**Hand winch for boat and utility trailers, 1200 lb class**

**Who and why**
- Trailer owners pull a boat or small machine aboard alone, by hand, where there is no power.
- It pulls along a ramp. It never lifts loads or people, and must say so where the user stands.

**What it must do**
- Pull and hold 5.3 kN (1200 lb), rated on the drum's first layer of wire rope, as is usual in the trade.
- At most 150 N at the handle at that pull, friction included.
- The handle takes 220 N without bending, as when a load jams.
- The load stays put when the hand lets go, whichever way the owner winds the rope.
- The rope also pulls out freely by hand. One control does all this, with 30 N of thumb force at most.
- The hook reaches 6 m out. It takes a bow eye of 12 mm bar and closes by itself.

**What it fits**
- A flat bracket up to 100 mm wide on the trailer's post. The handle turns full circle beside it.
- M10 or 3/8 in bolts: three holes 25 mm apart in front, and two 25 mm apart, 93 to 103 mm behind them.

**Size and mass**
- At most 175 mm above the bracket, without the handle.
- The handle sweeps at most 220 mm from its axis.
- At most 4 kg with rope and hook.

**Use**
- Outdoors all year in rain and road spray, greased each season.
- 40 full hauls a year for ten years.

**Business**
- 50,000 a year, at a factory cost of 15 euros.
- We are a general hardware maker. We and our regular suppliers can cast, machine, mould, forge, press, weld, heat treat and plate, and we buy trade parts.

# The design

**What the pull asks of the drum and the hand**

1. **Rope and drum.** I take 3/16 in (4.8 mm) galvanised 7x19 aircraft cable, 8 m long. It breaks at 18.7 kN, 3.5 times the rated pull. A 4.5 mm rope of 11 kN would have only 2.1 times, and a hand of 220 N on the first layer pulls about 9 kN, which comes close to breaking it. On a 25 mm hub the first layer runs at 14.9 mm radius, so the drum torque is 5300 N x 14.9 mm = 79 N m. With 50 mm between the flanges, ten turns lie side by side and 8 m beds down in five layers, 73 mm across. The flanges are 136 and 139 mm across, because the same rope wound slack stands about 123 mm across.

2. **Hub wall.** Tight turns squeeze the hub with 5300 / (12.5 x 4.8) = 88 MPa. In a 25 x 4.8 mm tube the bore then sees 2 x 88 x 12.5² / (12.5² - 7.7²) = 284 MPa, under the 355 MPa yield of S355. A 4 mm wall would see 329 MPa, which leaves only 7%.

**One pair of gears, within 175 mm**

3. **Ratio.** A crank straight on the drum, at the longest sweep allowed, needs almost 400 N. A worm gear holds by itself, but the rope could not be pulled out freely. One spur pair is left.
   - At 3 to 1 and 85% efficiency, 150 N needs a 206 mm crank. With 19 mm of arm beyond the grip's axis it sweeps 225 mm: too long.
   - At 6 to 1, with the same teeth, the gear alone is over 175 mm across.
   - 41 teeth on 10 give 4.1 to 1. A 178 mm crank then needs 79 / 4.1 / 0.178 = 108 N, or about 127 N with friction.

4. **Teeth from sheet.** Hobbed gears would cost a cutting cycle each. At this volume and price I blank the teeth from 3 mm C45 and harden them. The gear's teeth are 4 mm thick at the reference circle, so a single 6 mm sheet would be thicker than the tooth it has to shear. Two plies make the gear. Three make the pinion, because the ratchet's pawl lies nearer the wall and reaches past the gear.

5. **Gear on the drum.** Six rivets carry the gear ring on a raised bead of the drum flange. The bead holds the pinion 3.3 mm clear of the flange's rim and hides the rivet tails from the rope.

**A frame that leaves the bracket room**

6. **Sheet tray.** The frame is one 2.5 mm S355 pressing, 88 mm wide, of about 0.7 kg. A 5 mm iron casting would add about 0.6 kg and exceed the 4 kg limit. The floor has 10.5 mm openings: a round hole and two cross slots in front, and two 21 mm lengthwise slots behind. The rear slots lie between the drum's flanges, where a ring spanner reaches in.

7. **Bearings.** A full haul is about 45 drum turns, or 185 crank turns; 400 hauls make 74,000. The bare wall would give the shaft 2.5 mm of bearing length. Oil-filled flanged bushes give 6 mm. The drum turns on a greased steel sleeve, 1 mm longer than its hub, so the tightened M10 bolt cannot pinch it.

8. **Crank.** The 27 x 5 mm arm steps 32 mm outward. It passes the edge of a 100 mm bracket with about 13 mm to spare and gives the knuckles room.

**Holding either way with one lever**

9. **Ratchet, not brake.** A friction brake would also lower loads under control, but the brief asks for pulling only and the price is tight. One double-ended pawl straddles the pinion. At the pinion it holds 19 N m; at the drum it would hold 79. The rated pull puts an estimated 5.2 N m on the pawl's pivot, and a jam at 220 N brings 5.2 x 220 / 127 = 9.0 N m. An M6 bolt bears 6.8 and would bend, so the pivot is M8, good for 6.8 x (8/6)³ = 16 N m.

10. **Three settings.** The lever swings 90 degrees: wind in, free, reverse. The pawl swings only 38, so a torsion spring between them is wound up at either end and presses a tooth in. A ball in the lever clicks into a spring-steel plate. Halfway, both pawl teeth stand about 2.5 mm clear of the pinion.

**Hook**

11. A drop-forged C45 hook with a sprung latch closes on the bow eye. The rope passes through the hook's eye into a swaged aluminium ferrule.

**How the pieces are made**

- Frame: blanked, formed in one draw, trimmed and pierced; bush seats reamed in line. It asks for one thickness and generous radii.
- Flanges: blanked, dished and pierced, with holes clear of the bends.
- Hub, sleeve and pawl spacer: sawn from tube.
- Gear plies, pinion plies and pawl: blanked C45, hardened.
- Drive shaft, grip bolt, pawl collar and gear rivets: cold headed, with no undercuts in the headed shape. Threads and circlip grooves are rolled afterwards, and the shaft's flats milled.
- Crank arm, crank plate, latch and rope clamp: press dies, holes away from the bends.
- Grip: injection-moulded polypropylene, drafted both ways from the middle.
- Ratchet lever: blanked S355, drilled and reamed. Detent plate: blanked from hard spring strip.
- Hook: drop forged, drilled, quenched and tempered.
- Springs: coiled wire.
- Label: die-cut film.
- Bought: rope, ferrule, bushes, circlips, ball, peg, latch rivet, washer, nuts and the other bolts.
- Steel pieces made here are zinc plated.

**How it goes together**

1. Braze the pinion plies together, then harden and plate them.
2. Press in the crank-side bush. Hold the pinion against it and slide the shaft through the far wall. Press in the far bush and fit the circlips.
3. Build lever, ball, detent plate, spring and pawl on their collar. Slide the unit between the walls and bolt it.
4. Weld the flanges to the hub and plate the drum. Rivet on the gear. Paint the rope red from 0.37 to 0.74 m from its inner end, which makes the four dead turns. Clamp its tail and wind it.
5. Lower the drum into mesh and bolt it through its sleeve.
6. Rivet the latch and spring to the hook. Thread the rope and swage the ferrule.
7. Bolt the grip to the welded crank, fit the crank with its M12 lock nut, and apply the label.

**Check against the brief**

- Pull and hold 5.3 kN: to be tested. The hub is below yield. The floor is expected to take a set of a few hundredths of a millimetre beside the rear bolts. That stays open: a spreader plate there, or a thicker floor, must keep it below yield.
- Handle effort: 127 N estimated, to be tested. It holds on the first layer only; the rated pull on slack outer turns would take about 500 N.
- Handle at 220 N: to be tested; the arm sees 220 N x 178 mm = 39 N m of bending and 220 N x 91 mm = 20 N m of twist, together about 186 MPa against a yield of 355. The shaft's 9 mm flats are still to be worked out.
- Holding both ways, free pull-out: to be tested. The lever has a setting for each, but the gears always mesh, so the handle spins while the rope is pulled out. Thumb force is estimated at 11 to 28 N, to be tested. That is close to the 30 N allowed, so the spread of detent and pawl spring must be worked out first.
- Reach: met, about 7 m with four dead turns left.
- Bow eye: met; the open latch leaves about 15 mm for the 12 mm bar, and a spring shuts it.
- Bracket, bolts and full turn: met. The frame is 88 mm wide, the rear slots take bolts 92.75 to 103.25 mm behind the front ones, and the arm clears the bracket by 13 mm.
- Height: met, 154 mm. Sweep: met, 197 mm.
- Mass: met, about 3.7 kg. My own aim was 3.2 kg.
- Ten years outdoors: to be tested. Nothing is sealed; zinc and grease are the only protection.
- Warning: not shown yet. The label on the crank-side wall is blank in the model; it is to read, in five lines: "PULLING ONLY. NEVER LIFT LOADS OR PEOPLE. KEEP HOLD OF THE HANDLE. STOP AT RED ROPE. 1200 LB ON FIRST LAYER."
- Cost: not costed; pieces, bought parts and labour must be added up against the 15 euros. Blanked gears, the pressed frame and the ratchet serve it.

**Weak spots**

- Nothing stops the rope at its end, and there is no brake for lowering. Only the red paint on the four dead turns shows the end, and it isn't in the model yet. If the hand slips while a load goes back down the ramp, the handle whirls, so the label is to tell the user to keep hold of it. The hazard remains: it takes a brake, unless the buyer confirms that no loads are let down by this winch.
- On a level pull the inner layers rub under the pawl spacer, and slack outer turns over the drive shaft. Both places need a roller or a shifted axle.
- At "free" the pawl's weight uses up part of its clearance, so every winch's three settings are tried before packing.

design.py (build123d, millimetres) builds the pieces and their assembly, and ends with product, the parts list, where each made piece names the folder of its shop programs.

FILE: design.py
"""Hand crank trailer winch: 1200 lb, 4.1 to 1, two-way ratchet, wire rope and latch hook."""
from math import acos, atan2, cos, degrees, pi, radians, tan

from build123d import *


def polar(radius, angle):
    return Vector(radius, 0).rotate(Axis.Z, angle)


# Frame. Places in the side view are (x, z).
frame_w, frame_t, frame_r = 88, 2.5, 3
outer, inner = frame_w / 2, frame_w / 2 - frame_t
wall_l, wall_h, wall_slope = 128, 73, 12.5
lip_front, lip_rear, lip_h, lip_lean = -9, 135, 8.5, 30
rib_from, rib_to, rib_h, rib_ramp = 27, 62, 3, 8
mount_d, mount_x, mount_y = 10.5, 13, 25  # for M10 or 3/8 in trailer bolts
rear_x, rear_y, rear_slot = 111, mount_y / 2, 21  # between the drum's flanges, where a ring spanner reaches in from behind
label_l, label_h, label_t, label_at = 59, 25, 0.15, Vector(94, 18.5)

# Gears, 8 DP: teeth, profile shift, and the radii of root, flank's foot and tip.
# Contact ratio 1.27; backlash and roots let the axles close by 0.65, and their play is 0.55. Teeth and sleeve run greased.
module, pressure_angle, ply_t, tip_crown = 25.4 / 8, 20, 3, 0.25
gear_teeth, pinion_teeth = 41, 10
gear_form = (gear_teeth, -0.45, 61, 63.2, 68.5)
pinion_form = (pinion_teeth, 0.9, 13.75, 15, 21.25)
ratio = gear_teeth / pinion_teeth
centres, mesh_angle = 83, 34.5
gear_bore, gear_y = 89, -32
jig_notch_r, jig_notch_angle = 2, 205  # sets both plies in phase for riveting
rivets, rivet_r, rivet_phase, rivet_d, rivet_hole = 6, 51.5, 7.5, 5, 5.2
rivet_head_d, rivet_head_h = 7.5, 1.5
rivet_tail_d, rivet_tail_h = 8, 2.5  # upset in the flange's bead, below the rope

# The three axles, and how the wheels stand.
drum_at, pawl_at = Vector(114, 84), Vector(10.5, 63.5)
shaft_at = drum_at - polar(centres, mesh_angle)
crank_angle = 49.5
drum_angle = mesh_angle + (mesh_angle - crank_angle) / ratio

# Drum
hub_d, hub_wall, hub_l = 25, 4.8, 2 * inner - 1  # precision tube, thick against the squeeze of the rope
sleeve_d, sleeve_wall, sleeve_l = 15, 2.4, 2 * inner
flange_t, drum_w, gear_flange_r, bead_h = 2.5, 50, 69.5, 3.5
drum_near = gear_y + bead_h + flange_t
drum_far = drum_near + drum_w
flange_bore = hub_d + 0.2

# Rope. As sold, its 8 m lie slack in open, crossing layers; a load beds them down to five close ones.
rope_d, rope_lay, coil_r, coil_turns = 4.8, 35, 59, 7
first_r, inner_layers, inner_turns = (hub_d + rope_d) / 2, 9, 2.6
tail_r, tail_run, tail_slot_at, tail_slot_l, tail_slot_w = 21.8, 29, 19.5, 19, 6.3
neck_r, neck_w = 27, 5.8  # for a DIN 603 M5 bolt
clamp_t, clamp_r, clamp_w, clamp_span, clamp_leg, clamp_bend = 2, 2, 24, 15, 4.5, 60

# Flange sections: the centre line as (radius, height), and the inside radius of its bends.
gear_flange_line = [(flange_bore / 2, 0), (40, 0), (45, bead_h), (58, bead_h), (62, 0), (gear_flange_r, 0)], 4
flared_flange_line = [(flange_bore / 2, 0), (59, 0), (68.5, 14)], 7
flare_r, flare_h = 68, 12.5

# Drive shaft, measured from the frame's middle toward the crank.
shaft_d, bush_bore, bush_d, bush_flange_d, bush_flange_t = 15.9, 16, 22, 28, 3
bush_l, bush_tight = 3, 0.05
shoulder_d, shoulder_from, pinion_from, pinion_plies = 21.6, 28, 31.8, 3
pinion_to = pinion_from + pinion_plies * ply_t
pinion_bore, pinion_af, pinion_play, pinion_lead = 20, 16.5, 0.2, 0.6  # a slip fit on two flats, which also set the plies in phase
clip_at, clip_groove_d, clip_groove_w, clip_t = outer + bush_flange_t + 0.1, 15.2, 1.1, 1  # DIN 471 16x1
clip_grooves = clip_at, -clip_at - clip_groove_w
flats_at, flats_af = 50.5, 9  # the crank's flats run on through the thread
shaft_m, thread_at, shaft_end, shaft_tail = 12, 55, 72.5, -52  # M12
wall_holes = [(drum_at, 10.2), (pawl_at, 8.2), (shaft_at, bush_d)]  # for the M10 bolt, the M8 bolt and the bushes

# Crank
arm_w, arm_t, arm_bend_r, arm_root, arm_knee, arm_offset, arm_bend = 27, 5, 8, -17, 21, 32, 45
arm_elbow = arm_knee + arm_offset / tan(radians(arm_bend))
crank_r, arm_end, arm_end_r, arm_hole = 178, 197, 20, 10.2
plate_l, plate_w, plate_t, plate_r, plate_leg = 32, 34, 2, 1.6, 5.5
grip_l, grip_mid_d, grip_end_d, grip_recess_d, grip_recess = 112, 29.5, 24.5, 21, 12
grip_hollow_d, grip_web, grip_rib, grip_draft = 20.7, 4, 1.4, 0.6
spindle_d, spindle_l, spindle_m, spindle_thread = 12, grip_l - grip_recess + 1.5, 10, 18
spindle_neck_d, spindle_neck_l = 14.1, 8
spindle_head_d, spindle_head_h, spindle_crown, spindle_slot_w, spindle_slot_h = 18, 6, 4, 2.5, 2.5

# Ratchet. The lever stands at "wind in"; one swing further frees the drum, and a second reverses the ratchet.
pinion_way, pinion_span = degrees(atan2(shaft_at.Y - pawl_at.Y, shaft_at.X - pawl_at.X)), (shaft_at - pawl_at).length
swing, pawl_swing = 45, 19  # the lever goes further than the pawl can, and so winds up the spring
lever_angle, pawl_angle, wind_up = pinion_way - swing, pinion_way - pawl_swing, swing - pawl_swing
pawl_t, pawl_hub_r, pawl_back_r = 5, 8.8, 13
pawl_throat, pawl_tooth = 18, [(23.3, 12.2), (20.3, 14.8), (20.9, 20.7), (17.6, 21.2)]  # toe, notch, heel and back
lever_t, lever_hub_r, lever_tail_r = 4, 15, 9
pivot_bore, pivot_d, pivot_l, pivot_play = 8.3, 11, pawl_t + 0.6, 0.2
collar_d, collar_t, seat_d, seat_l = 15, 5, 13, lever_t + 0.2
spigot_d, spigot_l, spigot_lead = 10.08, 6.5, 0.3  # before knurling
ball_d, ball_r, ball_proud, pocket_d, pocket_l = 4.5, 22, 1.5, 4.6, 2
pocket_point = pocket_d / 2 / tan(radians(118 / 2))  # the ball lies in the drill's point
peg_d, peg_hole, peg_l, peg_r, peg_proud = 4, 3.97, 8, 14.5, 1.6
detent_t, detent_hole, detent_hub_r, detent_rim, fork_w = 0.6, 3.5, 8.5, 5.5, 24
spring_wire, spring_r, spring_wrap, spring_pitch = 1.2, 9, 585, 2
spring_leg, spring_bend_r, spring_end, spring_hole = 6.5, 2.5, 8, 1.5
spring_rise, spring_angle = spring_pitch * spring_wrap / 360, pawl_angle - 36
pawl_eye = Vector(spring_r, spring_leg).rotate(Axis.Z, spring_angle - pawl_angle)
lever_eye = Vector(spring_r, -spring_leg).rotate(Axis.Z, spring_angle - spring_wrap)
pawl_y, lever_y = -inner + (pivot_l + pawl_t) / 2, -inner + pivot_l + collar_t
spacer_y = lever_y + seat_l + detent_t
spacer_d, spacer_wall, spacer_l, washer_t = 13, 1.5, inner - spacer_y, 1.6

# Hook, about the middle of its eye. Rows: a point on its back, one on its throat, and the thickness there.
hook_at, hook_y, eye_r, eye_stock, eye_blend, draft = Vector(-100, 27.4), 0, 10.2, 8, 10, 7
eye_sink = 0.2  # each half of the eye is a little less than half round, for draft
hook_rows = [((-8.5, 9.5), (-9.5, -6.5), 7), ((-15, 11), (-17, -6), 8.5), ((-22, 15), (-25, -5), 9.5), ((-30, 21.5), (-32, 0), 10.5),
             ((-40, 27), (-39.5, 6), 11.5), ((-52, 27), (-46, 8), 12), ((-63.5, 22), (-51.5, 7), 12), ((-72.5, 12), (-55.5, 3), 12),
             ((-76.5, -0.5), (-57, -2), 12), ((-74, -13), (-55.5, -7.5), 11.5), ((-65, -21.5), (-52, -11.5), 10.5), ((-55, -25.5), (-47.5, -14), 9),
             ((-47.5, -26), (-43.5, -16.3), 7.5), ((-42, -27.3), (-39.5, -18.7), 6.5), ((-38.5, -27), (-36.8, -20.8), 5), ((-36.3, -25.3), (-35.8, -23.3), 1.7)]
latch_at, latch_t, latch_w, latch_l, latch_drop, ear_r = Vector(-16.5, -10), 1, 14, 26, 6.8, 4.5
latch_back, latch_r, latch_pin_d, latch_open = 20, 0.6, 3, 47
lug_r, lug_back, lug_front, lug_web, lug_hole = 4.5, 0.4, 5.5, 2, 3.2
latch_wire, latch_coil_r, latch_wrap, latch_pitch, latch_legs = 1, 3.4, 4 * 360 + 162, 1.02, (20, 9)
latch_preload, latch_spring_angle = 40, -88.5  # 3 N or more at the latch's middle
latch_rise, latch_coil_sag = latch_pitch * latch_wrap / 360, latch_coil_r - (latch_wire + latch_pin_d) / 2
rope_slope, rope_twist, loop_r = 10.5, 26, 7.3
ferrule_at, ferrule_l, ferrule_af, rope_gap = 54.5, 28, 15, 5
lead_end = Vector(20, hook_y, 46)
rope_place = Pos(hook_at.X, hook_y, hook_at.Y) * Rot(Y=-rope_slope) * Rot(X=-rope_twist)

S355, DC01, C45 = "structural steel S355", "steel DC01", "steel C45"
C10C, BOLT_STEEL, SPRING_STEEL = "cold-heading steel C10C", "bolt steel 23MnB4", "spring steel"
UP = (Align.CENTER, Align.CENTER, Align.MIN)
DOWN = (Align.CENTER, Align.CENTER, Align.MAX)


def bent(points, thickness, radius):
    """The section of bent sheet about a centre line, with this inside radius."""
    with BuildSketch() as section:
        with BuildLine():
            FilletPolyline(points, radius=radius + thickness / 2)
        trace(line_width=thickness)
    return section.sketch


def toothed(teeth, shift, root, foot, tip):
    """An involute wheel for blanking, with round tips and roots and a tooth on +x."""
    pressure, pitch = radians(pressure_angle), 360 / teeth
    flank = []
    for step in range(5):
        radius = foot + (tip - tip_crown - foot) * step / 4
        roll = acos(module * teeth / 2 * cos(pressure) / radius)
        flank.append((radius, degrees((pi / 2 + 2 * shift * tan(pressure)) / teeth + tan(pressure) - pressure - tan(roll) + roll)))
    with BuildSketch() as wheel:
        with BuildLine():
            for angle in (pitch * k for k in range(teeth)):
                rise = Spline([polar(radius, angle - half) for radius, half in flank])
                fall = Spline([polar(radius, angle + half) for radius, half in flank])
                ThreePointArc(rise @ 1, polar(tip, angle), fall @ 1)
                ThreePointArc(fall @ 0, polar(root, angle + pitch / 2), (rise @ 0).rotate(Axis.Z, pitch))
        make_face()
    return wheel.sketch


def stranded(path, ruled=False):
    """Six-strand rope along a path."""
    with BuildLine() as section:
        for angle in range(0, 360, 60):
            ThreePointArc(polar(0.455 * rope_d, angle - 30), polar(rope_d / 2, angle), polar(0.455 * rope_d, angle + 30))
    steps = 13 * round(path.length / rope_lay)
    planes = [Plane(path @ (k / steps), (path % (k / steps)).cross(Vector(0, 0, 1)), path % (k / steps)) for k in range(steps + 1)]
    return Solid.make_loft([plane * Rot(Z=-360 / 13 * k) * section.wire() for k, plane in enumerate(planes)], ruled)


def wall_outline():
    with BuildSketch() as wall:
        Polygon((lip_front - 5, -1), (lip_rear + 5, -1), (lip_rear + 5, lip_h), (wall_l, lip_h), (wall_l, wall_h + wall_l * tan(radians(wall_slope))),
                (0, wall_h), (0, lip_h), (lip_front - 5, lip_h), align=None)
        front, rear = wall.vertices().sort_by(Axis.Y)[-2:]
        fillet(rear, 13)
        fillet(wall.vertices().sort_by_distance(front)[0], 10)
        fillet([wall.vertices().sort_by_distance((x, lip_h))[0] for x in (0, wall_l)], 2)
    return wall.sketch


def tray(inset, height=110):
    """The frame's form before it is trimmed: its outside, or with inset its inside."""
    foot, top = (tan(radians(lip_lean)) * (lip_h - z) for z in (0, height + inset))
    with BuildPart() as form:
        with BuildSketch(Plane.XZ) as side:
            Polygon((lip_front + foot, 0), (rib_from, 0), (rib_from + rib_ramp, rib_h), (rib_to - rib_ramp, rib_h), (rib_to, 0), (lip_rear - foot, 0),
                    (lip_rear - top, height + inset), (lip_front + top, height + inset), align=None)
            fillet(side.vertices().filter_by_position(Axis.X, rib_from, rib_to), 12)
            offset(amount=-inset)
        extrude(amount=outer - inset, both=True)
        rim = form.faces().sort_by(Axis.Z)[-1].edges()
        sides = form.faces().filter_by_position(Axis.Z, lip_h, height)
        fillet(set(sides.edges()) - set(rim), frame_r + frame_t - inset)
    return form.part


def floor_holes():
    with BuildSketch() as holes:
        with Locations((mount_x, 0)):
            Circle(mount_d / 2)
        with Locations((mount_x, mount_y), (mount_x, -mount_y)):
            SlotOverall(15, mount_d, rotation=90)
        with Locations((rear_x, rear_y), (rear_x, -rear_y)):
            SlotOverall(rear_slot, mount_d)
    return holes.sketch


def make_frame():
    with BuildPart() as frame:
        add(tray(0))
        add(tray(frame_t), mode=Mode.SUBTRACT)
        with BuildSketch(Plane.XZ):
            add(wall_outline())
        extrude(amount=frame_w, both=True, mode=Mode.INTERSECT)
        with BuildSketch(Plane.XZ):
            for centre, d in wall_holes:
                with Locations(centre):
                    Circle(d / 2)
        extrude(amount=frame_w, both=True, mode=Mode.SUBTRACT)
        extrude(floor_holes(), frame_t, mode=Mode.SUBTRACT)
    return frame.part


def make_label():
    with BuildPart() as label:
        with BuildSketch():
            RectangleRounded(label_l, label_h, 2.5)
        extrude(amount=label_t)
    return label.part


def tube(d, bore, length):
    with BuildPart() as piece:
        Cylinder(d / 2, length, align=UP)
        Hole(bore / 2)
    return piece.part


def make_hub():
    return tube(hub_d, hub_d - 2 * hub_wall, hub_l)


def make_sleeve():
    return tube(sleeve_d, sleeve_d - 2 * sleeve_wall, sleeve_l)


def make_spacer():
    return tube(spacer_d, spacer_d - 2 * spacer_wall, spacer_l)


def dished(line, radius):
    with BuildPart() as disc:
        with BuildSketch(Plane.XZ):
            add(bent(line, flange_t, radius))
        revolve()
    return disc.part


def make_gear_flange():
    """Its ring bead sets the gear off, so that the pinion clears the rim."""
    with BuildPart() as flange:
        add(dished(*gear_flange_line))
        with PolarLocations(rivet_r, rivets, rivet_phase):
            Hole(rivet_hole / 2)
    return flange.part


def anchor_holes():
    """A slot that the rope's tail passes at a slant, and a hole for the clamp bolt's square neck."""
    with BuildSketch() as holes:
        with Locations((first_r, -tail_slot_at)):
            SlotOverall(tail_slot_l, tail_slot_w, rotation=90)
        with Locations((-neck_r, 0)):
            RectangleRounded(neck_w, neck_w, 1)
    return holes.sketch


def make_flared_flange():
    with BuildPart() as flange:
        add(dished(*flared_flange_line))
        Cylinder(flare_r, 2 * flare_h, mode=Mode.INTERSECT)
        extrude(anchor_holes(), flange_t, both=True, mode=Mode.SUBTRACT)
    return flange.part


def make_gear_ply():
    with BuildPart() as ply:
        extrude(toothed(*gear_form), ply_t)
        Hole(gear_bore / 2)
        with Locations(polar(gear_bore / 2, jig_notch_angle)):
            Hole(jig_notch_r)
        with PolarLocations(rivet_r, rivets, rivet_phase):
            Hole(rivet_hole / 2)
    return ply.part


def make_gear_rivet():
    """As set, with its shank swollen to fill the holes."""
    grip = flange_t + 2 * ply_t
    with BuildPart() as rivet:
        Cylinder(rivet_head_d / 2, rivet_head_h, align=DOWN)
        Cylinder(rivet_hole / 2, grip, align=UP)
        with Locations((0, 0, grip)):
            Cylinder(rivet_tail_d / 2, rivet_tail_h, align=UP)
        chamfer(rivet.edges().sort_by(Axis.Z)[0], rivet_head_h / 2)
    return rivet.part


def make_rope_clamp():
    """Presses a run of rope on each side of the bolt. Its lips keep them under the nut and stay clear of the flange."""
    corner = Vector(clamp_span / 2, 0)
    lip = corner + polar(clamp_leg, -clamp_bend)
    with BuildPart() as clamp:
        with BuildSketch(Plane.XZ):
            add(bent([(-lip.X, lip.Y), -corner, corner, lip], clamp_t, clamp_r))
        extrude(amount=clamp_w / 2, both=True)
        Hole(neck_w / 2)
    return clamp.part


def double_d(d, af):
    with BuildSketch() as section:
        Circle(d / 2)
        Rectangle(2 * d, af, mode=Mode.INTERSECT)
    return section.sketch


def make_pinion_ply():
    with BuildPart() as ply:
        extrude(toothed(*pinion_form), ply_t)
        extrude(double_d(pinion_bore, pinion_af), ply_t, mode=Mode.SUBTRACT)
    return ply.part


def make_drive_shaft():
    with BuildPart() as shaft:
        with Locations((0, 0, pinion_from)):
            Cylinder((pinion_bore - pinion_play) / 2, pinion_to - pinion_from, align=UP)
        chamfer(shaft.edges().sort_by(Axis.Z)[-1], pinion_lead)
        Box(shoulder_d, pinion_af - pinion_play, 2 * shaft_end, mode=Mode.INTERSECT)
        for d, start, end in ((shaft_d, shaft_tail, flats_at), (shoulder_d, shoulder_from, pinion_from), (shaft_m, flats_at, shaft_end)):
            with Locations((0, 0, start)):
                Cylinder(d / 2, end - start, align=UP)
        chamfer([shaft.edges().sort_by(Axis.Z)[k] for k in (0, -1)], 1)
        with Locations([(0, 0, z) for z in clip_grooves]):
            add(tube(shoulder_d, clip_groove_d, clip_groove_w), mode=Mode.SUBTRACT)
        with Locations((0, 0, flats_at)), GridLocations(0, flats_af + 4, 1, 2):
            Box(shaft_d, 4, shaft_end - flats_at, align=UP, mode=Mode.SUBTRACT)
    return shaft.part


def crank_hole():
    return double_d(shaft_m + 0.2, flats_af + 0.2)


def arm_outline(stretch=0):
    """The crank arm from above; with stretch, its flat blank."""
    with BuildSketch() as arm:
        with Locations((arm_end + stretch - arm_end_r, 0)):
            Circle(arm_end_r)
            Rectangle(arm_end + stretch - arm_end_r - arm_root, arm_w, align=(Align.MAX, Align.CENTER))
        Rectangle(3 * arm_end, arm_w, mode=Mode.INTERSECT)
        fillet(arm.vertices(), 2.5)
        add(crank_hole(), mode=Mode.SUBTRACT)
        with Locations((crank_r + stretch, 0)):
            Circle(arm_hole / 2, mode=Mode.SUBTRACT)
    return arm.sketch


def make_crank_arm():
    with BuildPart() as arm:
        with BuildSketch(Plane.XZ):
            add(bent([(arm_root - 1, 0), (arm_knee, 0), (arm_elbow, arm_offset), (arm_end + 1, arm_offset)], arm_t, arm_bend_r))
        extrude(amount=arm_w, both=True)
        extrude(arm_outline(), 2 * arm_offset, both=True, mode=Mode.INTERSECT)
    return arm.part


def make_crank_plate():
    """A saddle, folded over both edges of the arm."""
    side = (plate_w - plate_t) / 2
    with BuildPart() as plate:
        with BuildSketch(Plane.YZ):
            add(bent([(-side, -plate_leg), (-side, plate_t / 2), (side, plate_t / 2), (side, -plate_leg)], plate_t, plate_r))
        extrude(amount=plate_l / 2, both=True)
        fillet(plate.edges().filter_by(Axis.Y).group_by(Axis.Z)[0], plate_t)
        extrude(crank_hole(), plate_t, mode=Mode.SUBTRACT)
    return plate.part


def grip_outside():
    with BuildPart() as barrel:
        with BuildSketch(Plane.XZ) as half:
            Polygon((0, 0), (grip_end_d / 2, 0), (grip_mid_d / 2, grip_l / 2), (grip_end_d / 2, grip_l), (0, grip_l), align=None)
            fillet(half.vertices().sort_by(Axis.X)[2:4], 0.8)
        revolve()
    return barrel.part


def grip_core():
    """The grip's hollow. Its floor runs on the bolt's shank; six ribs run on the bolt's neck and seat its head."""
    bore, seat = spindle_d / 2 + 0.15, grip_l - grip_recess
    with BuildPart() as core:
        for z in (grip_web, seat):
            taper = (seat - z) * tan(radians(grip_draft))
            with BuildSketch(Plane.XY.offset(z)) as section:
                Circle(grip_hollow_d / 2 - taper)
                with PolarLocations(spindle_neck_d / 2 + 0.25 - taper, 6):
                    Rectangle(bore, grip_rib + 2 * taper, align=(Align.MIN, Align.CENTER), mode=Mode.SUBTRACT)
                fillet(section.vertices(), 0.5)
        loft(ruled=True)
        Cone(bore, bore + 0.1, grip_web, align=UP)
        with Locations((0, 0, seat)):
            Cone(grip_hollow_d / 2, grip_recess_d / 2, grip_recess, align=UP)
    return core.part


def make_grip():
    with BuildPart() as grip:
        add(grip_outside())
        add(grip_core(), mode=Mode.SUBTRACT)
    return grip.part


def make_grip_bolt():
    with BuildPart() as bolt:
        Cylinder(spindle_m / 2, spindle_thread, align=DOWN)  # M10
        chamfer(bolt.edges().sort_by(Axis.Z)[0], 1)
        Cylinder(spindle_d / 2, spindle_l, align=UP)
        with Locations((0, 0, spindle_l)):
            Cylinder(spindle_neck_d / 2, spindle_neck_l, align=DOWN)
            Cylinder(spindle_head_d / 2, spindle_head_h, align=UP)
        fillet(bolt.edges().sort_by(Axis.Z)[-1], spindle_crown)
        with Locations((0, 0, spindle_l + spindle_head_h)):
            Box(spindle_head_d, spindle_slot_w, spindle_slot_h, align=DOWN, mode=Mode.SUBTRACT)
    return bolt.part


def make_pawl():
    """Double-ended. A pinion tooth's flank bears on the flat between toe and notch, and draws the pawl in by 17 degrees until the heel lies on its tip."""
    with BuildPart() as pawl:
        with BuildSketch():
            with BuildLine():
                back = CenterArc(polar(pawl_back_r - pawl_hub_r, -pawl_angle), pawl_back_r, 48 - pawl_angle, 132)
                FilletPolyline(back @ 1, *[(x, -y) for x, y in reversed(pawl_tooth)], (pawl_throat, 0), *pawl_tooth, back @ 0, radius=0.8)
            make_face()
        extrude(amount=pawl_t, dir=(0, 0, 1))
        Hole((pivot_d + pivot_play) / 2)
        with Locations(pawl_eye):
            Hole(spring_hole / 2)
    return pawl.part


def lever_outline():
    """A thumb tab, and a tail that carries the detent ball and the stop peg."""
    tab, tab_r = Vector(-11.3, 32), 5.3
    with BuildSketch() as outline:
        with BuildLine():
            thumb = CenterArc(tab, tab_r, 30, 168)
            tail = CenterArc(polar(ball_r, lever_angle), lever_tail_r, 226, 126)
            hub = CenterArc((0, 0), lever_hub_r, -8, 76)
            FilletPolyline(thumb @ 1, (-12.6, 19), (-14.3, -17.5), tail @ 0, radius=7)
            Line(tail @ 1, hub @ 0)
            FilletPolyline(hub @ 1, (7.2, 17.5), (-2.1, 25), thumb @ 0, radius=1.5)
        make_face()
        fillet(outline.vertices().sort_by_distance(hub @ 1)[0], 1.5)
        Circle((seat_d + pivot_play) / 2, mode=Mode.SUBTRACT)
    return outline.sketch


def make_ratchet_lever():
    with BuildPart() as lever:
        extrude(lever_outline(), lever_t, dir=(0, 0, 1))
        for centre, d in ((polar(peg_r, lever_angle), peg_hole), (lever_eye, spring_hole)):
            with Locations(centre):
                Hole(d / 2)
        with Locations(polar(ball_r, lever_angle) + Vector(0, 0, pocket_l)):
            Cylinder(pocket_d / 2, pocket_l, align=DOWN, mode=Mode.SUBTRACT)
            Cone(pocket_d / 2, 0, pocket_point, align=UP, mode=Mode.SUBTRACT)
    return lever.part

def make_detent_plate():
    """A flat spring with a seat for the lever's ball at each setting. The peg stops at the ends of its slot; its fork, astride the drive shaft, sets it true."""
    with BuildPart() as plate:
        with BuildSketch() as outline:
            SlotArc(CenterArc((0, 0), ball_r, -swing, 2 * swing, mode=Mode.PRIVATE), 2 * detent_rim)
            Circle(detent_hub_r)
            side = swing + degrees(acos((detent_hub_r - detent_rim) / ball_r))
            edge = [polar(ball_r, 0), polar(ball_r, swing), polar(ball_r, swing) + polar(detent_rim, side), polar(detent_hub_r, side)]
            Polygon(*edge, *[(p.X, -p.Y) for p in edge[:0:-1]], align=None)
            with Locations((ball_r, 0)):
                Rectangle(pinion_span + 4 - ball_r, fork_w, align=(Align.MIN, Align.CENTER))
            with Locations((pinion_span + shaft_d / 2, 0)):
                SlotCenterToCenter(shaft_d, shaft_d + 0.5, mode=Mode.SUBTRACT)
            fillet(outline.vertices().group_by(Axis.X)[-1], 1.5)
            SlotArc(CenterArc((0, 0), peg_r, -swing, 2 * swing, mode=Mode.PRIVATE), peg_d + 0.3, mode=Mode.SUBTRACT)
            Circle(spigot_d / 2 + 0.16, mode=Mode.SUBTRACT)
            with PolarLocations(ball_r, 3, -swing, 3 * swing):
                Circle(detent_hole / 2, mode=Mode.SUBTRACT)
        extrude(amount=detent_t)
    return plate.part


def make_pawl_collar():
    """The pawl swings on one side of its flange and the lever on the other. Its spigot is pressed into the spacer, so the ratchet is fitted as one unit."""
    with BuildPart() as collar:
        Cylinder(spigot_d / 2, seat_l + spigot_l, align=DOWN)
        chamfer(collar.edges().sort_by(Axis.Z)[0], spigot_lead)
        Cylinder(seat_d / 2, seat_l, align=DOWN)
        Cylinder(collar_d / 2, collar_t, align=UP)
        Cylinder(pivot_d / 2, collar_t + pivot_l, align=UP)
        Hole(pivot_bore / 2)
    return collar.part


def swept(path, d):
    with BuildPart() as wire:
        with BuildSketch(Plane(path @ 0, z_dir=path % 0)):
            Circle(d / 2)
        sweep(path=path, is_frenet=True)
    return wire.part


def pawl_spring_path():
    with BuildLine() as path:
        coil = Helix(spring_pitch, spring_rise, spring_r, lefthand=True)
        for root, leg, end in ((coil @ 0, Vector(0, spring_leg), spring_end), (coil @ 1, polar(spring_leg, -90 - spring_wrap), -spring_end)):
            FilletPolyline(root, root + leg, root + leg + Vector(0, 0, end), radius=spring_bend_r)
    return path.wire()


def make_pawl_spring():
    """A torsion spring with one end in the pawl and one in the lever. It presses either tooth in, and with the lever halfway holds both clear."""
    return swept(pawl_spring_path(), spring_wire)


def hook_forging():
    with BuildPart() as hook:
        for back, throat, thickness in hook_rows:
            across = Vector(back) - Vector(throat)
            with BuildSketch(Plane(throat, across, across.cross(Vector(0, 0, 1)))):
                with BuildLine():
                    width = across.length
                    Bezier((0, 0), polar(0.72 * thickness, 90 - draft), (0.45 * width, 0.5 * thickness), polar(0.47 * thickness, 90 + draft) + (width, 0), (width, 0))
                    mirror(about=Plane.XZ)
                make_face()
        loft()
        with Locations((0, 0, -eye_sink)):
            Torus(eye_r, eye_stock / 2)
        split(bisect_by=Plane.XY)
        fillet(hook.edges().sort_by_distance((-eye_r, 0, eye_stock / 2))[0], eye_blend)
        mirror(about=Plane.XY)
        with BuildSketch(mode=Mode.PRIVATE) as lug:
            with Locations(latch_at):
                Circle(lug_r)
                Polygon((-lug_r, 0), polar(lug_r, -75), (13, -1), (6, 8), (-lug_r, 8), align=None)
        extrude(lug.sketch, lug_web, taper=draft)
        extrude(lug.sketch, -lug_back, taper=draft)
        with BuildSketch(), Locations(latch_at):
            Circle(lug_r - 0.5)
        extrude(amount=lug_front, taper=draft)
    return hook.part


def make_hook():
    with BuildPart() as hook:
        add(hook_forging())
        with Locations(latch_at):
            Hole(lug_hole / 2)
    return hook.part


def cheek_outline():
    with BuildSketch() as cheek:
        with BuildLine():
            ear = CenterArc((0, 0), ear_r, -90, 216)
            FilletPolyline(ear @ 1, (-12.5, -2.6), (-latch_l, -ear_r + 0.5), radius=20)
            Polyline((-latch_l, -ear_r + 0.5), (-latch_l, -latch_drop), (latch_back - latch_l, -latch_drop), (latch_back - latch_l, -ear_r), ear @ 0)
        make_face()
        Circle(latch_pin_d / 2 + 0.05, mode=Mode.SUBTRACT)
    return cheek.sketch


def make_latch():
    floor, side = latch_t / 2 - latch_drop, (latch_w - latch_t) / 2
    with BuildPart() as latch:
        with BuildSketch(Plane.YZ):
            add(bent([(latch_drop, -side), (floor, -side), (floor, side), (latch_drop, side)], latch_t, latch_r))
        extrude(amount=latch_l, both=True)
        extrude(cheek_outline(), latch_w, both=True, mode=Mode.INTERSECT)
    return latch.part


def latch_spring_path():
    with BuildLine() as path:
        Line((latch_coil_r, -latch_legs[0]), (latch_coil_r, 0))
        coil = Helix(latch_pitch, latch_rise, latch_coil_r)
        Line(coil @ 1, coil @ 1 + polar(latch_legs[1], 90 + latch_wrap))
    return path.wire()


def make_latch_spring():
    return swept(latch_spring_path(), latch_wire)


# Bought parts


def make_bush():
    with BuildPart() as bush:
        Cylinder((bush_d + bush_tight) / 2, bush_l, align=DOWN)
        chamfer(bush.edges().sort_by(Axis.Z)[0], 0.5)
        Cylinder(bush_flange_d / 2, bush_flange_t, align=UP)
        Hole(bush_bore / 2)
    return bush.part


def make_rope_coil():
    """The wound rope, from the flared flange's inner face. Its tail slants through that flange and passes under the clamp twice, with a wide loop round the hub between."""
    edge, run = rope_d / 2 + 0.05, clamp_w / 2 + 1
    start = Vector(first_r, 0, edge + rope_d)
    with BuildLine() as tail:
        slant = Spline(start, (first_r, tail_run, -flange_t - rope_d / 2), tangents=[(0, 1, 0), (0, 1, 0)])
        end = slant
        for radius, straight in (((first_r + tail_r) / 2, tail_run + run), (tail_r, tail_run + run - 3), (neck_r, tail_run + run)):
            bend = JernArc(end @ 1, end % 1, radius, 180)
            end = Line(bend @ 1, bend @ 1 + straight * (bend % 1))
    # Each inner layer is one helix and each outer turn a ring, without the climbs between them
    lengths, width = [swept(tail.wire(), rope_d)], drum_w - edge - start.Z
    for k in range(inner_layers):
        back = k % 2
        layer = swept(Helix(width / inner_turns, width, first_r + k * (coil_r - first_r) / inner_layers, lefthand=not back), rope_d)
        lengths.append(Pos(Z=start.Z) * Rot(Z=-360 * inner_turns * (k + back)) * layer)
    turn = stranded(Edge.make_circle(coil_r, start_angle=210.1, end_angle=210), ruled=True)
    return Compound([*lengths, *(Pos(Z=edge + k * (drum_w - 2 * edge) / (coil_turns - 1)) * turn for k in range(coil_turns))])


def make_rope_eye():
    """The rope's outer end: through the ferrule, round the hook's eye and back into the ferrule."""
    near, far, lead = ferrule_at - ferrule_l / 2 - 3, ferrule_at + ferrule_l / 2, Plane(rope_place).to_local_coords(lead_end)
    with BuildLine() as path:
        Spline(lead, (far + 3, rope_gap / 2), tangents=[Plane(rope_place).to_local_coords(lead_end - Vector(1, 0, 0.1)) - lead, (-1, 0)])
        out = Line((far + 3, rope_gap / 2), (near, rope_gap / 2))
        bight = CenterArc((eye_r, 0), loop_r, 90, 180)
        back = Line((near, -rope_gap / 2), (far, -rope_gap / 2))
        Spline(out @ 1, bight @ 0, tangents=[out % 1, bight % 0])
        Spline(bight @ 1, back @ 0, tangents=[bight % 1, back % 0])
    return stranded(path.wire())


def make_ferrule():
    """Swaged in three bites of a hexagon die."""
    with BuildPart() as ferrule:
        for length, af in ((ferrule_l, ferrule_af), (ferrule_l / 3, ferrule_af + 0.7)):
            with BuildSketch(Plane.YZ) as section:
                RegularPolygon(af / 2, 6, major_radius=False, rotation=15)
                fillet(section.vertices(), 3)
            bite = extrude(amount=length / 2, both=True, mode=Mode.PRIVATE)
            add(bite.fillet(0.8, bite.faces().filter_by(Axis.X).edges()))
        with BuildSketch(Plane.YZ), GridLocations(rope_gap, 0, 2, 1):
            Circle(rope_d / 2)
        extrude(amount=ferrule_l, both=True, mode=Mode.SUBTRACT)
    return ferrule.part


def hexagon(af, height):
    with BuildPart() as head:
        Cylinder(0.58 * af, height, align=UP)
        chamfer(head.edges().filter_by(GeomType.CIRCLE), 0.075 * af)
        with BuildSketch():
            RegularPolygon(af / 2, 6, major_radius=False)
        extrude(amount=height, mode=Mode.INTERSECT)
    return head.part


def make_bolt(d, length, af, head):
    with BuildPart() as bolt:
        Cylinder(d / 2, length, align=DOWN)
        chamfer(bolt.edges().sort_by(Axis.Z)[0], 0.6)
        add(hexagon(af, head))
    return bolt.part


def make_lock_nut(d, af, body, height):
    with BuildPart() as nut:
        Cylinder(0.47 * af, height, align=UP)
        fillet(nut.edges().sort_by(Axis.Z)[-1], 0.07 * af)
        add(hexagon(af, body))
        with Locations((0, 0, height)):
            CounterBoreHole(d / 2, 0.39 * af, 0.03 * af)  # the nylon ring lies below the rolled rim
    return nut.part


def make_clamp_bolt():
    with BuildPart() as bolt:
        Cylinder(6.5, 3, align=UP)
        fillet(bolt.edges().sort_by(Axis.Z)[-1], 2.7)
        Cylinder(2.5, 16, align=DOWN)
        with BuildSketch():
            RectangleRounded(5, 5, 0.5)
        extrude(amount=-3.5)
    return bolt.part


def make_latch_rivet():
    with BuildPart() as rivet:
        with Locations((0, 0, -latch_w / 2)):
            Cylinder(2.6, latch_w + 3.6)
            fillet(rivet.edges().filter_by(GeomType.CIRCLE), 1.7)
            Cylinder(3, latch_w, mode=Mode.SUBTRACT)
            Cylinder(latch_pin_d / 2, latch_w)
    return rivet.part


def make_circlip():
    with BuildPart() as clip:
        with BuildSketch():
            Circle(clip_groove_d / 2 + 2)
            with Locations((9.6, -2.6), (9.6, 2.6)):
                Circle(1.9)
                Circle(0.85, mode=Mode.SUBTRACT)
            Circle(clip_groove_d / 2, mode=Mode.SUBTRACT)
            Rectangle(clip_groove_d, 2, align=(Align.MIN, Align.CENTER), mode=Mode.SUBTRACT)
        extrude(amount=clip_t)
    return clip.part


def spot(centre, y):
    return [centre.X, y, centre.Y]


def near(centre, y, angle=0):
    """On an axle, with the piece's z toward the crank side."""
    return Location(spot(centre, y), (90, 0, angle))


def far(centre, y, angle=0):
    """On an axle, with the piece's z away from the crank side."""
    return near(centre, y, angle) * Rot(X=180)


if __name__ == "__main__":
    grip_at, arm_y = shaft_at + polar(crank_r, crank_angle), -flats_at - arm_offset
    latch_pivot = hook_at + latch_at
    latch_spring_place = near(latch_pivot - Vector(0, latch_coil_sag), hook_y + lug_back + latch_wire / 2 + latch_rise, latch_spring_angle)
    pawl_spring_place = near(pawl_at, (pawl_y + lever_y + spring_rise) / 2, spring_angle)
    latch_tips = [(latch_spring_place * latch_spring_path()) @ end for end in (0, 1)]
    gear_ply, pinion_ply, gear_rivet, bush, clip = make_gear_ply(), make_pinion_ply(), make_gear_rivet(), make_bush(), make_circlip()
    nut_m10 = make_lock_nut(10, 16, 8.4, 11.4)
    assembly = Compound(children=[
        Location() * make_frame(),  # Frame-1
        near(label_at, -outer) * make_label(),  # Label-1
        near(shaft_at, -outer) * bush,  # Bush-1
        far(shaft_at, outer) * bush,  # Bush-2
        near(shaft_at, 0, crank_angle) * make_drive_shaft(),  # Drive shaft-1
        *[near(shaft_at, -pinion_from - k * ply_t, crank_angle) * pinion_ply for k in range(pinion_plies)],  # Pinion ply
        near(shaft_at, -clip_at, -90) * clip,  # Circlip-1
        far(shaft_at, clip_at, -90) * clip,  # Circlip-2
        near(shaft_at, -flats_at - arm_t / 2, crank_angle) * make_crank_arm(),  # Crank arm-1
        near(shaft_at, -flats_at - arm_t, crank_angle) * make_crank_plate(),  # Crank plate-1
        near(shaft_at, -flats_at - arm_t - plate_t, 10) * make_lock_nut(12, 18, 10.8, 14.4),  # Lock nut M12-1
        near(grip_at, arm_y - arm_t - 0.4) * make_grip(),  # Grip-1
        near(grip_at, arm_y - arm_t, crank_angle) * make_grip_bolt(),  # Grip bolt-1
        far(grip_at, arm_y, 20) * nut_m10,  # Lock nut M10-1
        far(drum_at, -hub_l / 2) * make_hub(),  # Drum hub-1
        near(drum_at, drum_near - flange_t / 2, drum_angle) * make_gear_flange(),  # Gear flange-1
        far(drum_at, drum_far + flange_t / 2, drum_angle) * make_flared_flange(),  # Flared flange-1
        *[near(drum_at, gear_y - k * ply_t, drum_angle) * gear_ply for k in range(2)],  # Gear ply
        *[far(drum_at, gear_y - 2 * ply_t, drum_angle) * place * gear_rivet for place in PolarLocations(rivet_r, rivets, -rivet_phase)],  # Gear rivet
        near(drum_at, drum_far, drum_angle) * make_rope_coil(),  # Wire rope-1
        near(drum_at - polar(neck_r, drum_angle), drum_far, drum_angle) * make_clamp_bolt(),  # Clamp bolt-1
        far(drum_at - polar(neck_r, drum_angle), drum_far + flange_t + rope_d + clamp_t / 2, drum_angle) * make_rope_clamp(),  # Rope clamp-1
        far(drum_at - polar(neck_r, drum_angle), drum_far + flange_t + rope_d + clamp_t) * make_lock_nut(5, 8, 4.7, 6.2),  # Lock nut M5-1
        far(drum_at, -inner) * make_sleeve(),  # Drum sleeve-1
        near(drum_at, -outer, crank_angle) * make_bolt(10, 100, 16, 6.4),  # Drum bolt-1
        far(drum_at, outer) * nut_m10,  # Lock nut M10-2
        near(pawl_at, lever_y) * make_pawl_collar(),  # Pawl collar-1
        near(pawl_at, pawl_y, pawl_angle) * make_pawl(),  # Pawl-1
        pawl_spring_place * make_pawl_spring(),  # Pawl spring-1
        near(pawl_at, lever_y + lever_t) * make_ratchet_lever(),  # Ratchet lever-1
        near(pawl_at + polar(peg_r, lever_angle), lever_y + lever_t + peg_proud) * Cylinder(peg_d / 2, peg_l, align=UP),  # Lever peg-1
        near(pawl_at + polar(ball_r, lever_angle), lever_y + lever_t + ball_proud - ball_d / 2) * Sphere(ball_d / 2),  # Detent ball-1
        near(pawl_at, spacer_y, pinion_way) * make_detent_plate(),  # Detent plate-1
        far(pawl_at, spacer_y) * make_spacer(),  # Pawl spacer-1
        far(pawl_at, outer) * tube(16, 8.4, washer_t),  # Washer M8-1
        far(pawl_at, outer + washer_t) * make_bolt(8, 100, 13, 5.3),  # Pawl bolt-1
        near(pawl_at, -outer, 25) * make_lock_nut(8, 13, 6.8, 9.2),  # Lock nut M8-1
        near(hook_at, hook_y) * make_hook(),  # Hook-1
        near(latch_pivot, hook_y) * make_latch(),  # Latch-1
        latch_spring_place * make_latch_spring(),  # Latch spring-1
        near(latch_pivot, hook_y - latch_w / 2) * make_latch_rivet(),  # Latch rivet-1
        rope_place * make_rope_eye(),  # Rope eye-1
        rope_place * Pos(ferrule_at, 0, 0) * make_ferrule(),  # Ferrule-1
    ])

    def made(folder, material, finish):
        return {"folder": folder, "material": material, "finish": finish}

    def bolt(name, d, pitch, plain, length):
        return {"bought": f"{name} M{d}x{length}, class 8.8", "material": "steel", "finish": CLEAR,
                "threads": [{"male": True, "d": d, "pitch": pitch, "from": [0, 0, -plain], "to": [0, 0, -length]}]}

    def put(copies, way=None, travel=30):
        return {"put": copies.split(", "), **({"from": way, "travel": travel} if way else {})}

    def setting(k):
        """0 winds in, 1 is free, 2 is reverse."""
        return {"lever": k * swing, "pawl": k * pawl_swing}

    CLEAR, YELLOW = "zinc steel", "#c2ae3f zinc"
    NEAR, FAR, ABOVE = [0, -1, 0], [0, 1, 0], [0, 0, 1]
    rivet_names = [f"Gear rivet-{k + 1}" for k in range(rivets)]
    rope_in, rope_out = 17, 6970  # 8 m less the tail, four dead turns, the lead and the eye
    eased, pawl_lift = -14.5, 14  # the crank takes the strain off the pawl before the lever is thrown; each tooth flicks the pawl up
    clicks = [k * 360 / pinion_teeth - 5 for k in range(15, -1, -1)]
    rated_pull = 5300  # 1200 lb on the first layer
    rated_torque = rated_pull * first_r
    product = {
        "name": "Hand crank trailer winch, 1200 lb",
        "yearly": 50000,
        "pieces": {
            "Frame": made("frame", S355, CLEAR),
            "Label": made("label", "PET", "#d62d20 plastic"),
            "Drive shaft": made("drive_shaft", BOLT_STEEL, YELLOW),
            "Pinion ply": made("pinion_ply", C45, YELLOW),
            "Crank arm": made("crank_arm", S355, CLEAR),
            "Crank plate": made("crank_plate", S355, CLEAR),
            "Grip": made("grip", "PP", "black plastic"),
            "Grip bolt": made("grip_bolt", BOLT_STEEL, CLEAR),
            "Drum hub": made("hub", S355, YELLOW),
            "Gear flange": made("gear_flange", S355, YELLOW),
            "Flared flange": made("flared_flange", S355, YELLOW),
            "Gear ply": made("gear_ply", C45, YELLOW),
            "Gear rivet": {**made("gear_rivet", C10C, YELLOW), "set": True},
            "Rope clamp": made("rope_clamp", S355, CLEAR),
            "Drum sleeve": made("sleeve", S355, CLEAR),
            "Pawl collar": made("pawl_collar", BOLT_STEEL, CLEAR),
            "Pawl": made("pawl", C45, CLEAR),
            "Pawl spring": made("pawl_spring", SPRING_STEEL, CLEAR),
            "Ratchet lever": made("ratchet_lever", S355, CLEAR),
            "Detent plate": {**made("detent_plate", SPRING_STEEL, CLEAR), "flexible": True},
            "Pawl spacer": made("spacer", S355, CLEAR),
            "Hook": made("hook", C45, YELLOW),
            "Latch": made("latch", DC01, YELLOW),
            "Latch spring": made("latch_spring", SPRING_STEEL, CLEAR),
            # Wire rope, the cable and Rope eye are one rope, in three lengths
            "Wire rope": {"bought": "galvanised wire rope 7x19, aircraft cable, 4.8 mm x 8 m", "material": "steel", "finish": CLEAR, "grams": 755},
            "Rope eye": {"bought": "galvanised wire rope 7x19, aircraft cable, 4.8 mm, outer end", "material": "steel", "finish": CLEAR, "grams": 19},
            "Ferrule": {"bought": "aluminium swage ferrule for 4.8 mm wire rope", "material": "aluminium", "finish": "aluminium", "grams": 12},
            "Clamp bolt": bolt("square-neck bolt DIN 603", 5, 0.8, 3.5, 16),
            "Bush": {"bought": "oil-filled sintered iron flanged bush 16 x 22 x 6", "material": "sintered steel", "finish": "steel", "grams": 12},
            "Circlip": {"bought": "circlip DIN 471 16x1", "material": SPRING_STEEL, "finish": CLEAR, "grams": 1, "flexible": True},
            "Drum bolt": bolt("plain-shank hexagon bolt DIN 931", 10, 1.5, 74, 100),
            "Pawl bolt": bolt("plain-shank hexagon bolt DIN 931", 8, 1.25, 78, 100),
            "Lock nut M12": {"bought": "ISO7040 M12"},
            "Lock nut M10": {"bought": "ISO7040 M10"},
            "Lock nut M8": {"bought": "ISO10511 M8"},
            "Lock nut M5": {"bought": "ISO7040 M5"},
            "Washer M8": {"bought": "ISO7089 M8"},
            "Detent ball": {"bought": f"BALL {ball_d}"},
            "Lever peg": {"bought": f"ISO2338 {peg_d}x{peg_l}"},
            "Latch rivet": {"bought": f"RIVET {latch_pin_d}x{latch_w}"},
        },
        "bodies": {
            "frame": ["Frame-1"],
            "crank": ["Drive shaft-1", "Pinion ply-1", "Pinion ply-2", "Pinion ply-3", "Circlip-1", "Circlip-2", "Crank arm-1", "Crank plate-1",
                      "Lock nut M12-1", "Grip bolt-1", "Lock nut M10-1"],
            "grip": ["Grip-1"],
            "drum": ["Drum hub-1", "Gear flange-1", "Flared flange-1", "Gear ply-1", "Gear ply-2", *rivet_names, "Wire rope-1", "Clamp bolt-1",
                     "Rope clamp-1", "Lock nut M5-1"],
            "lever": ["Ratchet lever-1", "Lever peg-1", "Detent ball-1", "Pawl spring-1"],
            "pawl": ["Pawl-1"],
            "hook": ["Hook-1", "Rope eye-1", "Ferrule-1", "Latch spring-1"],  # the hook swings in the rope's eye
            "latch": ["Latch-1", "Latch rivet-1"],
        },
        "joins": [
            ["Label-1", "Frame-1", "glue"],
            ["Bush-1", "Frame-1", "press"],  # the circlips keep both bushes in
            ["Bush-2", "Frame-1", "press"],
            *[[f"Pinion ply-{k}", f"Pinion ply-{k + 1}", "braze"] for k in range(1, pinion_plies)],  # copper brazed face to face, then hardened as one
            ["Crank plate-1", "Crank arm-1", "weld"],  # resistance welded face to face, on a mandrel through both holes
            ["Gear flange-1", "Drum hub-1", "weld"],  # MIG fillets outside the flanges, left undrawn
            ["Flared flange-1", "Drum hub-1", "weld"],
            *[[name, "Gear ply-2", "stake"] for name in rivet_names],
            ["Wire rope-1", "Drum hub-1", "linked"],  # the clamp holds the tail, and four dead turns the load
            ["Lever peg-1", "Ratchet lever-1", "press"],
            ["Pawl collar-1", "Pawl spacer-1", "press"],  # knurled
            ["Ferrule-1", "Rope eye-1", "crimp"],
            ["Rope eye-1", "Hook-1", "linked"],
        ],
        "joints": [
            # Unless it is set free, the pawl locks the crank one way.
            {"name": "crank", "type": "hinge", "on": "frame", "moves": "crank", "at": spot(shaft_at, 0), "axis": NEAR, "after": setting(1)},
            {"name": "grip", "type": "hinge", "on": "crank", "moves": "grip", "at": spot(grip_at, arm_y - grip_l / 2), "axis": FAR},
            {"name": "drum", "type": "hinge", "on": "frame", "moves": "drum", "at": spot(drum_at, 0), "axis": NEAR},
            {"name": "lever", "type": "hinge", "on": "frame", "moves": "lever", "at": spot(pawl_at, lever_y), "axis": NEAR, "range": [0, 2 * swing],
             "holds_by": ["Detent plate-1", "Detent ball-1"]},
            # The spring draws the pawl after the lever, to either side, until one of its teeth lies in the pinion.
            {"name": "pawl", "type": "hinge", "on": "frame", "moves": "pawl", "at": spot(pawl_at, pawl_y), "axis": NEAR, "range": [0, 2 * pawl_swing],
             "after": {"crank": eased}},
            {"name": "haul", "type": "slide", "on": "frame", "moves": "hook", "at": list(lead_end), "axis": [-1, 0, 0], "range": [-rope_in, rope_out], "slack": True},
            {"name": "latch", "type": "hinge", "on": "hook", "moves": "latch", "at": spot(latch_pivot, hook_y), "axis": FAR, "range": [0, latch_open]},
        ],

        "stops": [
            {"joint": "lever", "at": 0, "between": ["Lever peg-1", "Detent plate-1"]},
            {"joint": "lever", "at": 2 * swing, "between": ["Lever peg-1", "Detent plate-1"]},
            {"joint": "pawl", "at": 0, "between": ["Pawl-1", "Pinion ply-3"]},
            {"joint": "pawl", "at": 2 * pawl_swing, "between": ["Pawl-1", "Pinion ply-3"]},
            {"joint": "latch", "at": 0, "between": ["Latch-1", "Hook-1"]},
            {"joint": "latch", "at": latch_open, "between": ["Latch-1", "Hook-1"]},
        ],
        "couples": [
            {"follows": "drum", "drive": "crank", "ratio": -1 / ratio, "between": ["Gear ply-2", "Pinion ply-2"]},
            # The ratio is that of the outer turns; it falls layer by layer to a quarter of this at the hub
            {"follows": "haul", "drive": "drum", "ratio": -radians(coil_r), "cable": True, "drum": "Wire rope-1"},
        ],
        "bends": [["Detent plate-1", "Detent ball-1"]],
        "springs": [
            {"copy": "Pawl spring-1", "from": ["lever", spot(pawl_at + lever_eye, lever_y + 3)], "to": ["pawl", spot(pawl_at + pawl_eye.rotate(Axis.Z, pawl_angle), pawl_y - 3)]},
            {"copy": "Latch spring-1", "from": ["latch", list(latch_tips[0])], "to": ["hook", list(latch_tips[1])]},
        ],
        "cables": [{"d": rope_d, "finish": CLEAR, "through": [
            ["drum", spot(drum_at + polar(first_r, drum_angle), drum_far - 1.5 * rope_d), NEAR],
            ["frame", spot(drum_at + polar(coil_r, 243), hook_y), spot(polar(1, 153), 0)],
            ["frame", spot(shaft_at + polar(shaft_d / 2 + rope_d, 90), hook_y), [-1, 0, 0]],
            ["hook", list(lead_end), [-1, 0, -0.1]]]}],
        "order": [
            {"group": "pinion", "steps": [put("Pinion ply-1"), put("Pinion ply-2", NEAR), put("Pinion ply-3", NEAR)]},
            put("Frame-1"),
            put("Bush-1", NEAR),
            # The shaft slides through the pinion, which is then shut in between its shoulder and the bush.
            put("@pinion", ABOVE, 80),
            put("Drive shaft-1", FAR, 125),
            put("Bush-2", FAR),
            put("Circlip-1", NEAR),
            put("Circlip-2", FAR),
            {"group": "ratchet", "steps": [
                put("Ratchet lever-1"), put("Lever peg-1", FAR), put("Detent ball-1", FAR), put("Pawl collar-1", NEAR), put("Detent plate-1", FAR),
                put("Pawl spacer-1", FAR), put("Pawl spring-1", NEAR), put("Pawl-1", NEAR)]},
            put("@ratchet", spot(polar(-1, pinion_way), 0), 70),
            put("Washer M8-1", FAR),
            put("Pawl bolt-1", FAR, 105),
            put("Lock nut M8-1", NEAR),
            {"group": "drum", "steps": [
                put("Drum hub-1"), put("Gear flange-1", NEAR), put("Flared flange-1", FAR), put("Gear ply-1", NEAR), put("Gear ply-2", NEAR),
                put(", ".join(rivet_names), NEAR, 20), put("Clamp bolt-1", NEAR, 20), put("Rope clamp-1", FAR), put("Lock nut M5-1", FAR),
                {"put": ["Wire rope-1"], "in_place": "wound"},  # its tail is threaded under the slack clamp and the nut tightened before winding
                put("Drum sleeve-1", FAR, 90)]},
            put("@drum", spot(polar(1, mesh_angle), 0), 120),
            put("Drum bolt-1", NEAR, 115),
            put("Lock nut M10-2", FAR),
            {"group": "hook", "steps": [
                put("Hook-1"), put("Latch spring-1", FAR), put("Latch-1", spot(polar(1, -25), 0)), put("Latch rivet-1", NEAR)]},
            put("@hook", [-1, 0, 0]),
            put("Ferrule-1", ABOVE),
            {"put": ["Rope eye-1"], "in_place": "threaded"},
            {"group": "crank", "steps": [
                put("Crank arm-1"), put("Crank plate-1", NEAR), put("Grip-1", NEAR), put("Grip bolt-1", NEAR, 135), put("Lock nut M10-1", FAR)]},
            put("@crank", NEAR),
            put("Lock nut M12-1", NEAR),
            put("Label-1", NEAR, 5),
        ],
        "show": [
            {"move": {"crank": eased}, "seconds": 0.2},
            {"move": setting(2), "seconds": 0.4},
            {"move": setting(1), "seconds": 0.3},
            {"move": {"crank": clicks[0]}, "seconds": 1.7},
            {"move": {"latch": latch_open}, "seconds": 0.4},
            {"move": {"latch": 0}, "seconds": 0.3},
            {"move": setting(0), "seconds": 0.3},
            *[step for turn in clicks[1:] for step in ({"move": {"crank": turn, "pawl": pawl_lift}, "seconds": 0.18, "steady": True},
                                                       {"move": {"pawl": 0}, "seconds": 0.01})],
            {"move": {"crank": 0}, "seconds": 0.2},
        ],
        "carries": [{"on": ["Drum hub-1"], "newtons": rated_pull, "way": [-1, 0, 0]}],
        "spec": {
            "grams": 3200,
            "loads": [{"on": "Hook-1", "newtons": rated_pull, "way": [-1, 0, 0], "at": spot(hook_at + Vector(hook_rows[8][1]), hook_y)},
                      {"joint": "drum", "newton_metres": rated_torque / 1000}],
            "work": [{"drive": "crank", "by": "arm", "out": "drum", "newtons": rated_torque}],
        },
        "stands": False,
        "mounted": ["Frame-1"],  # by the trailer's own M10 bolts: one in each rear slot, and one at the front or more
    }
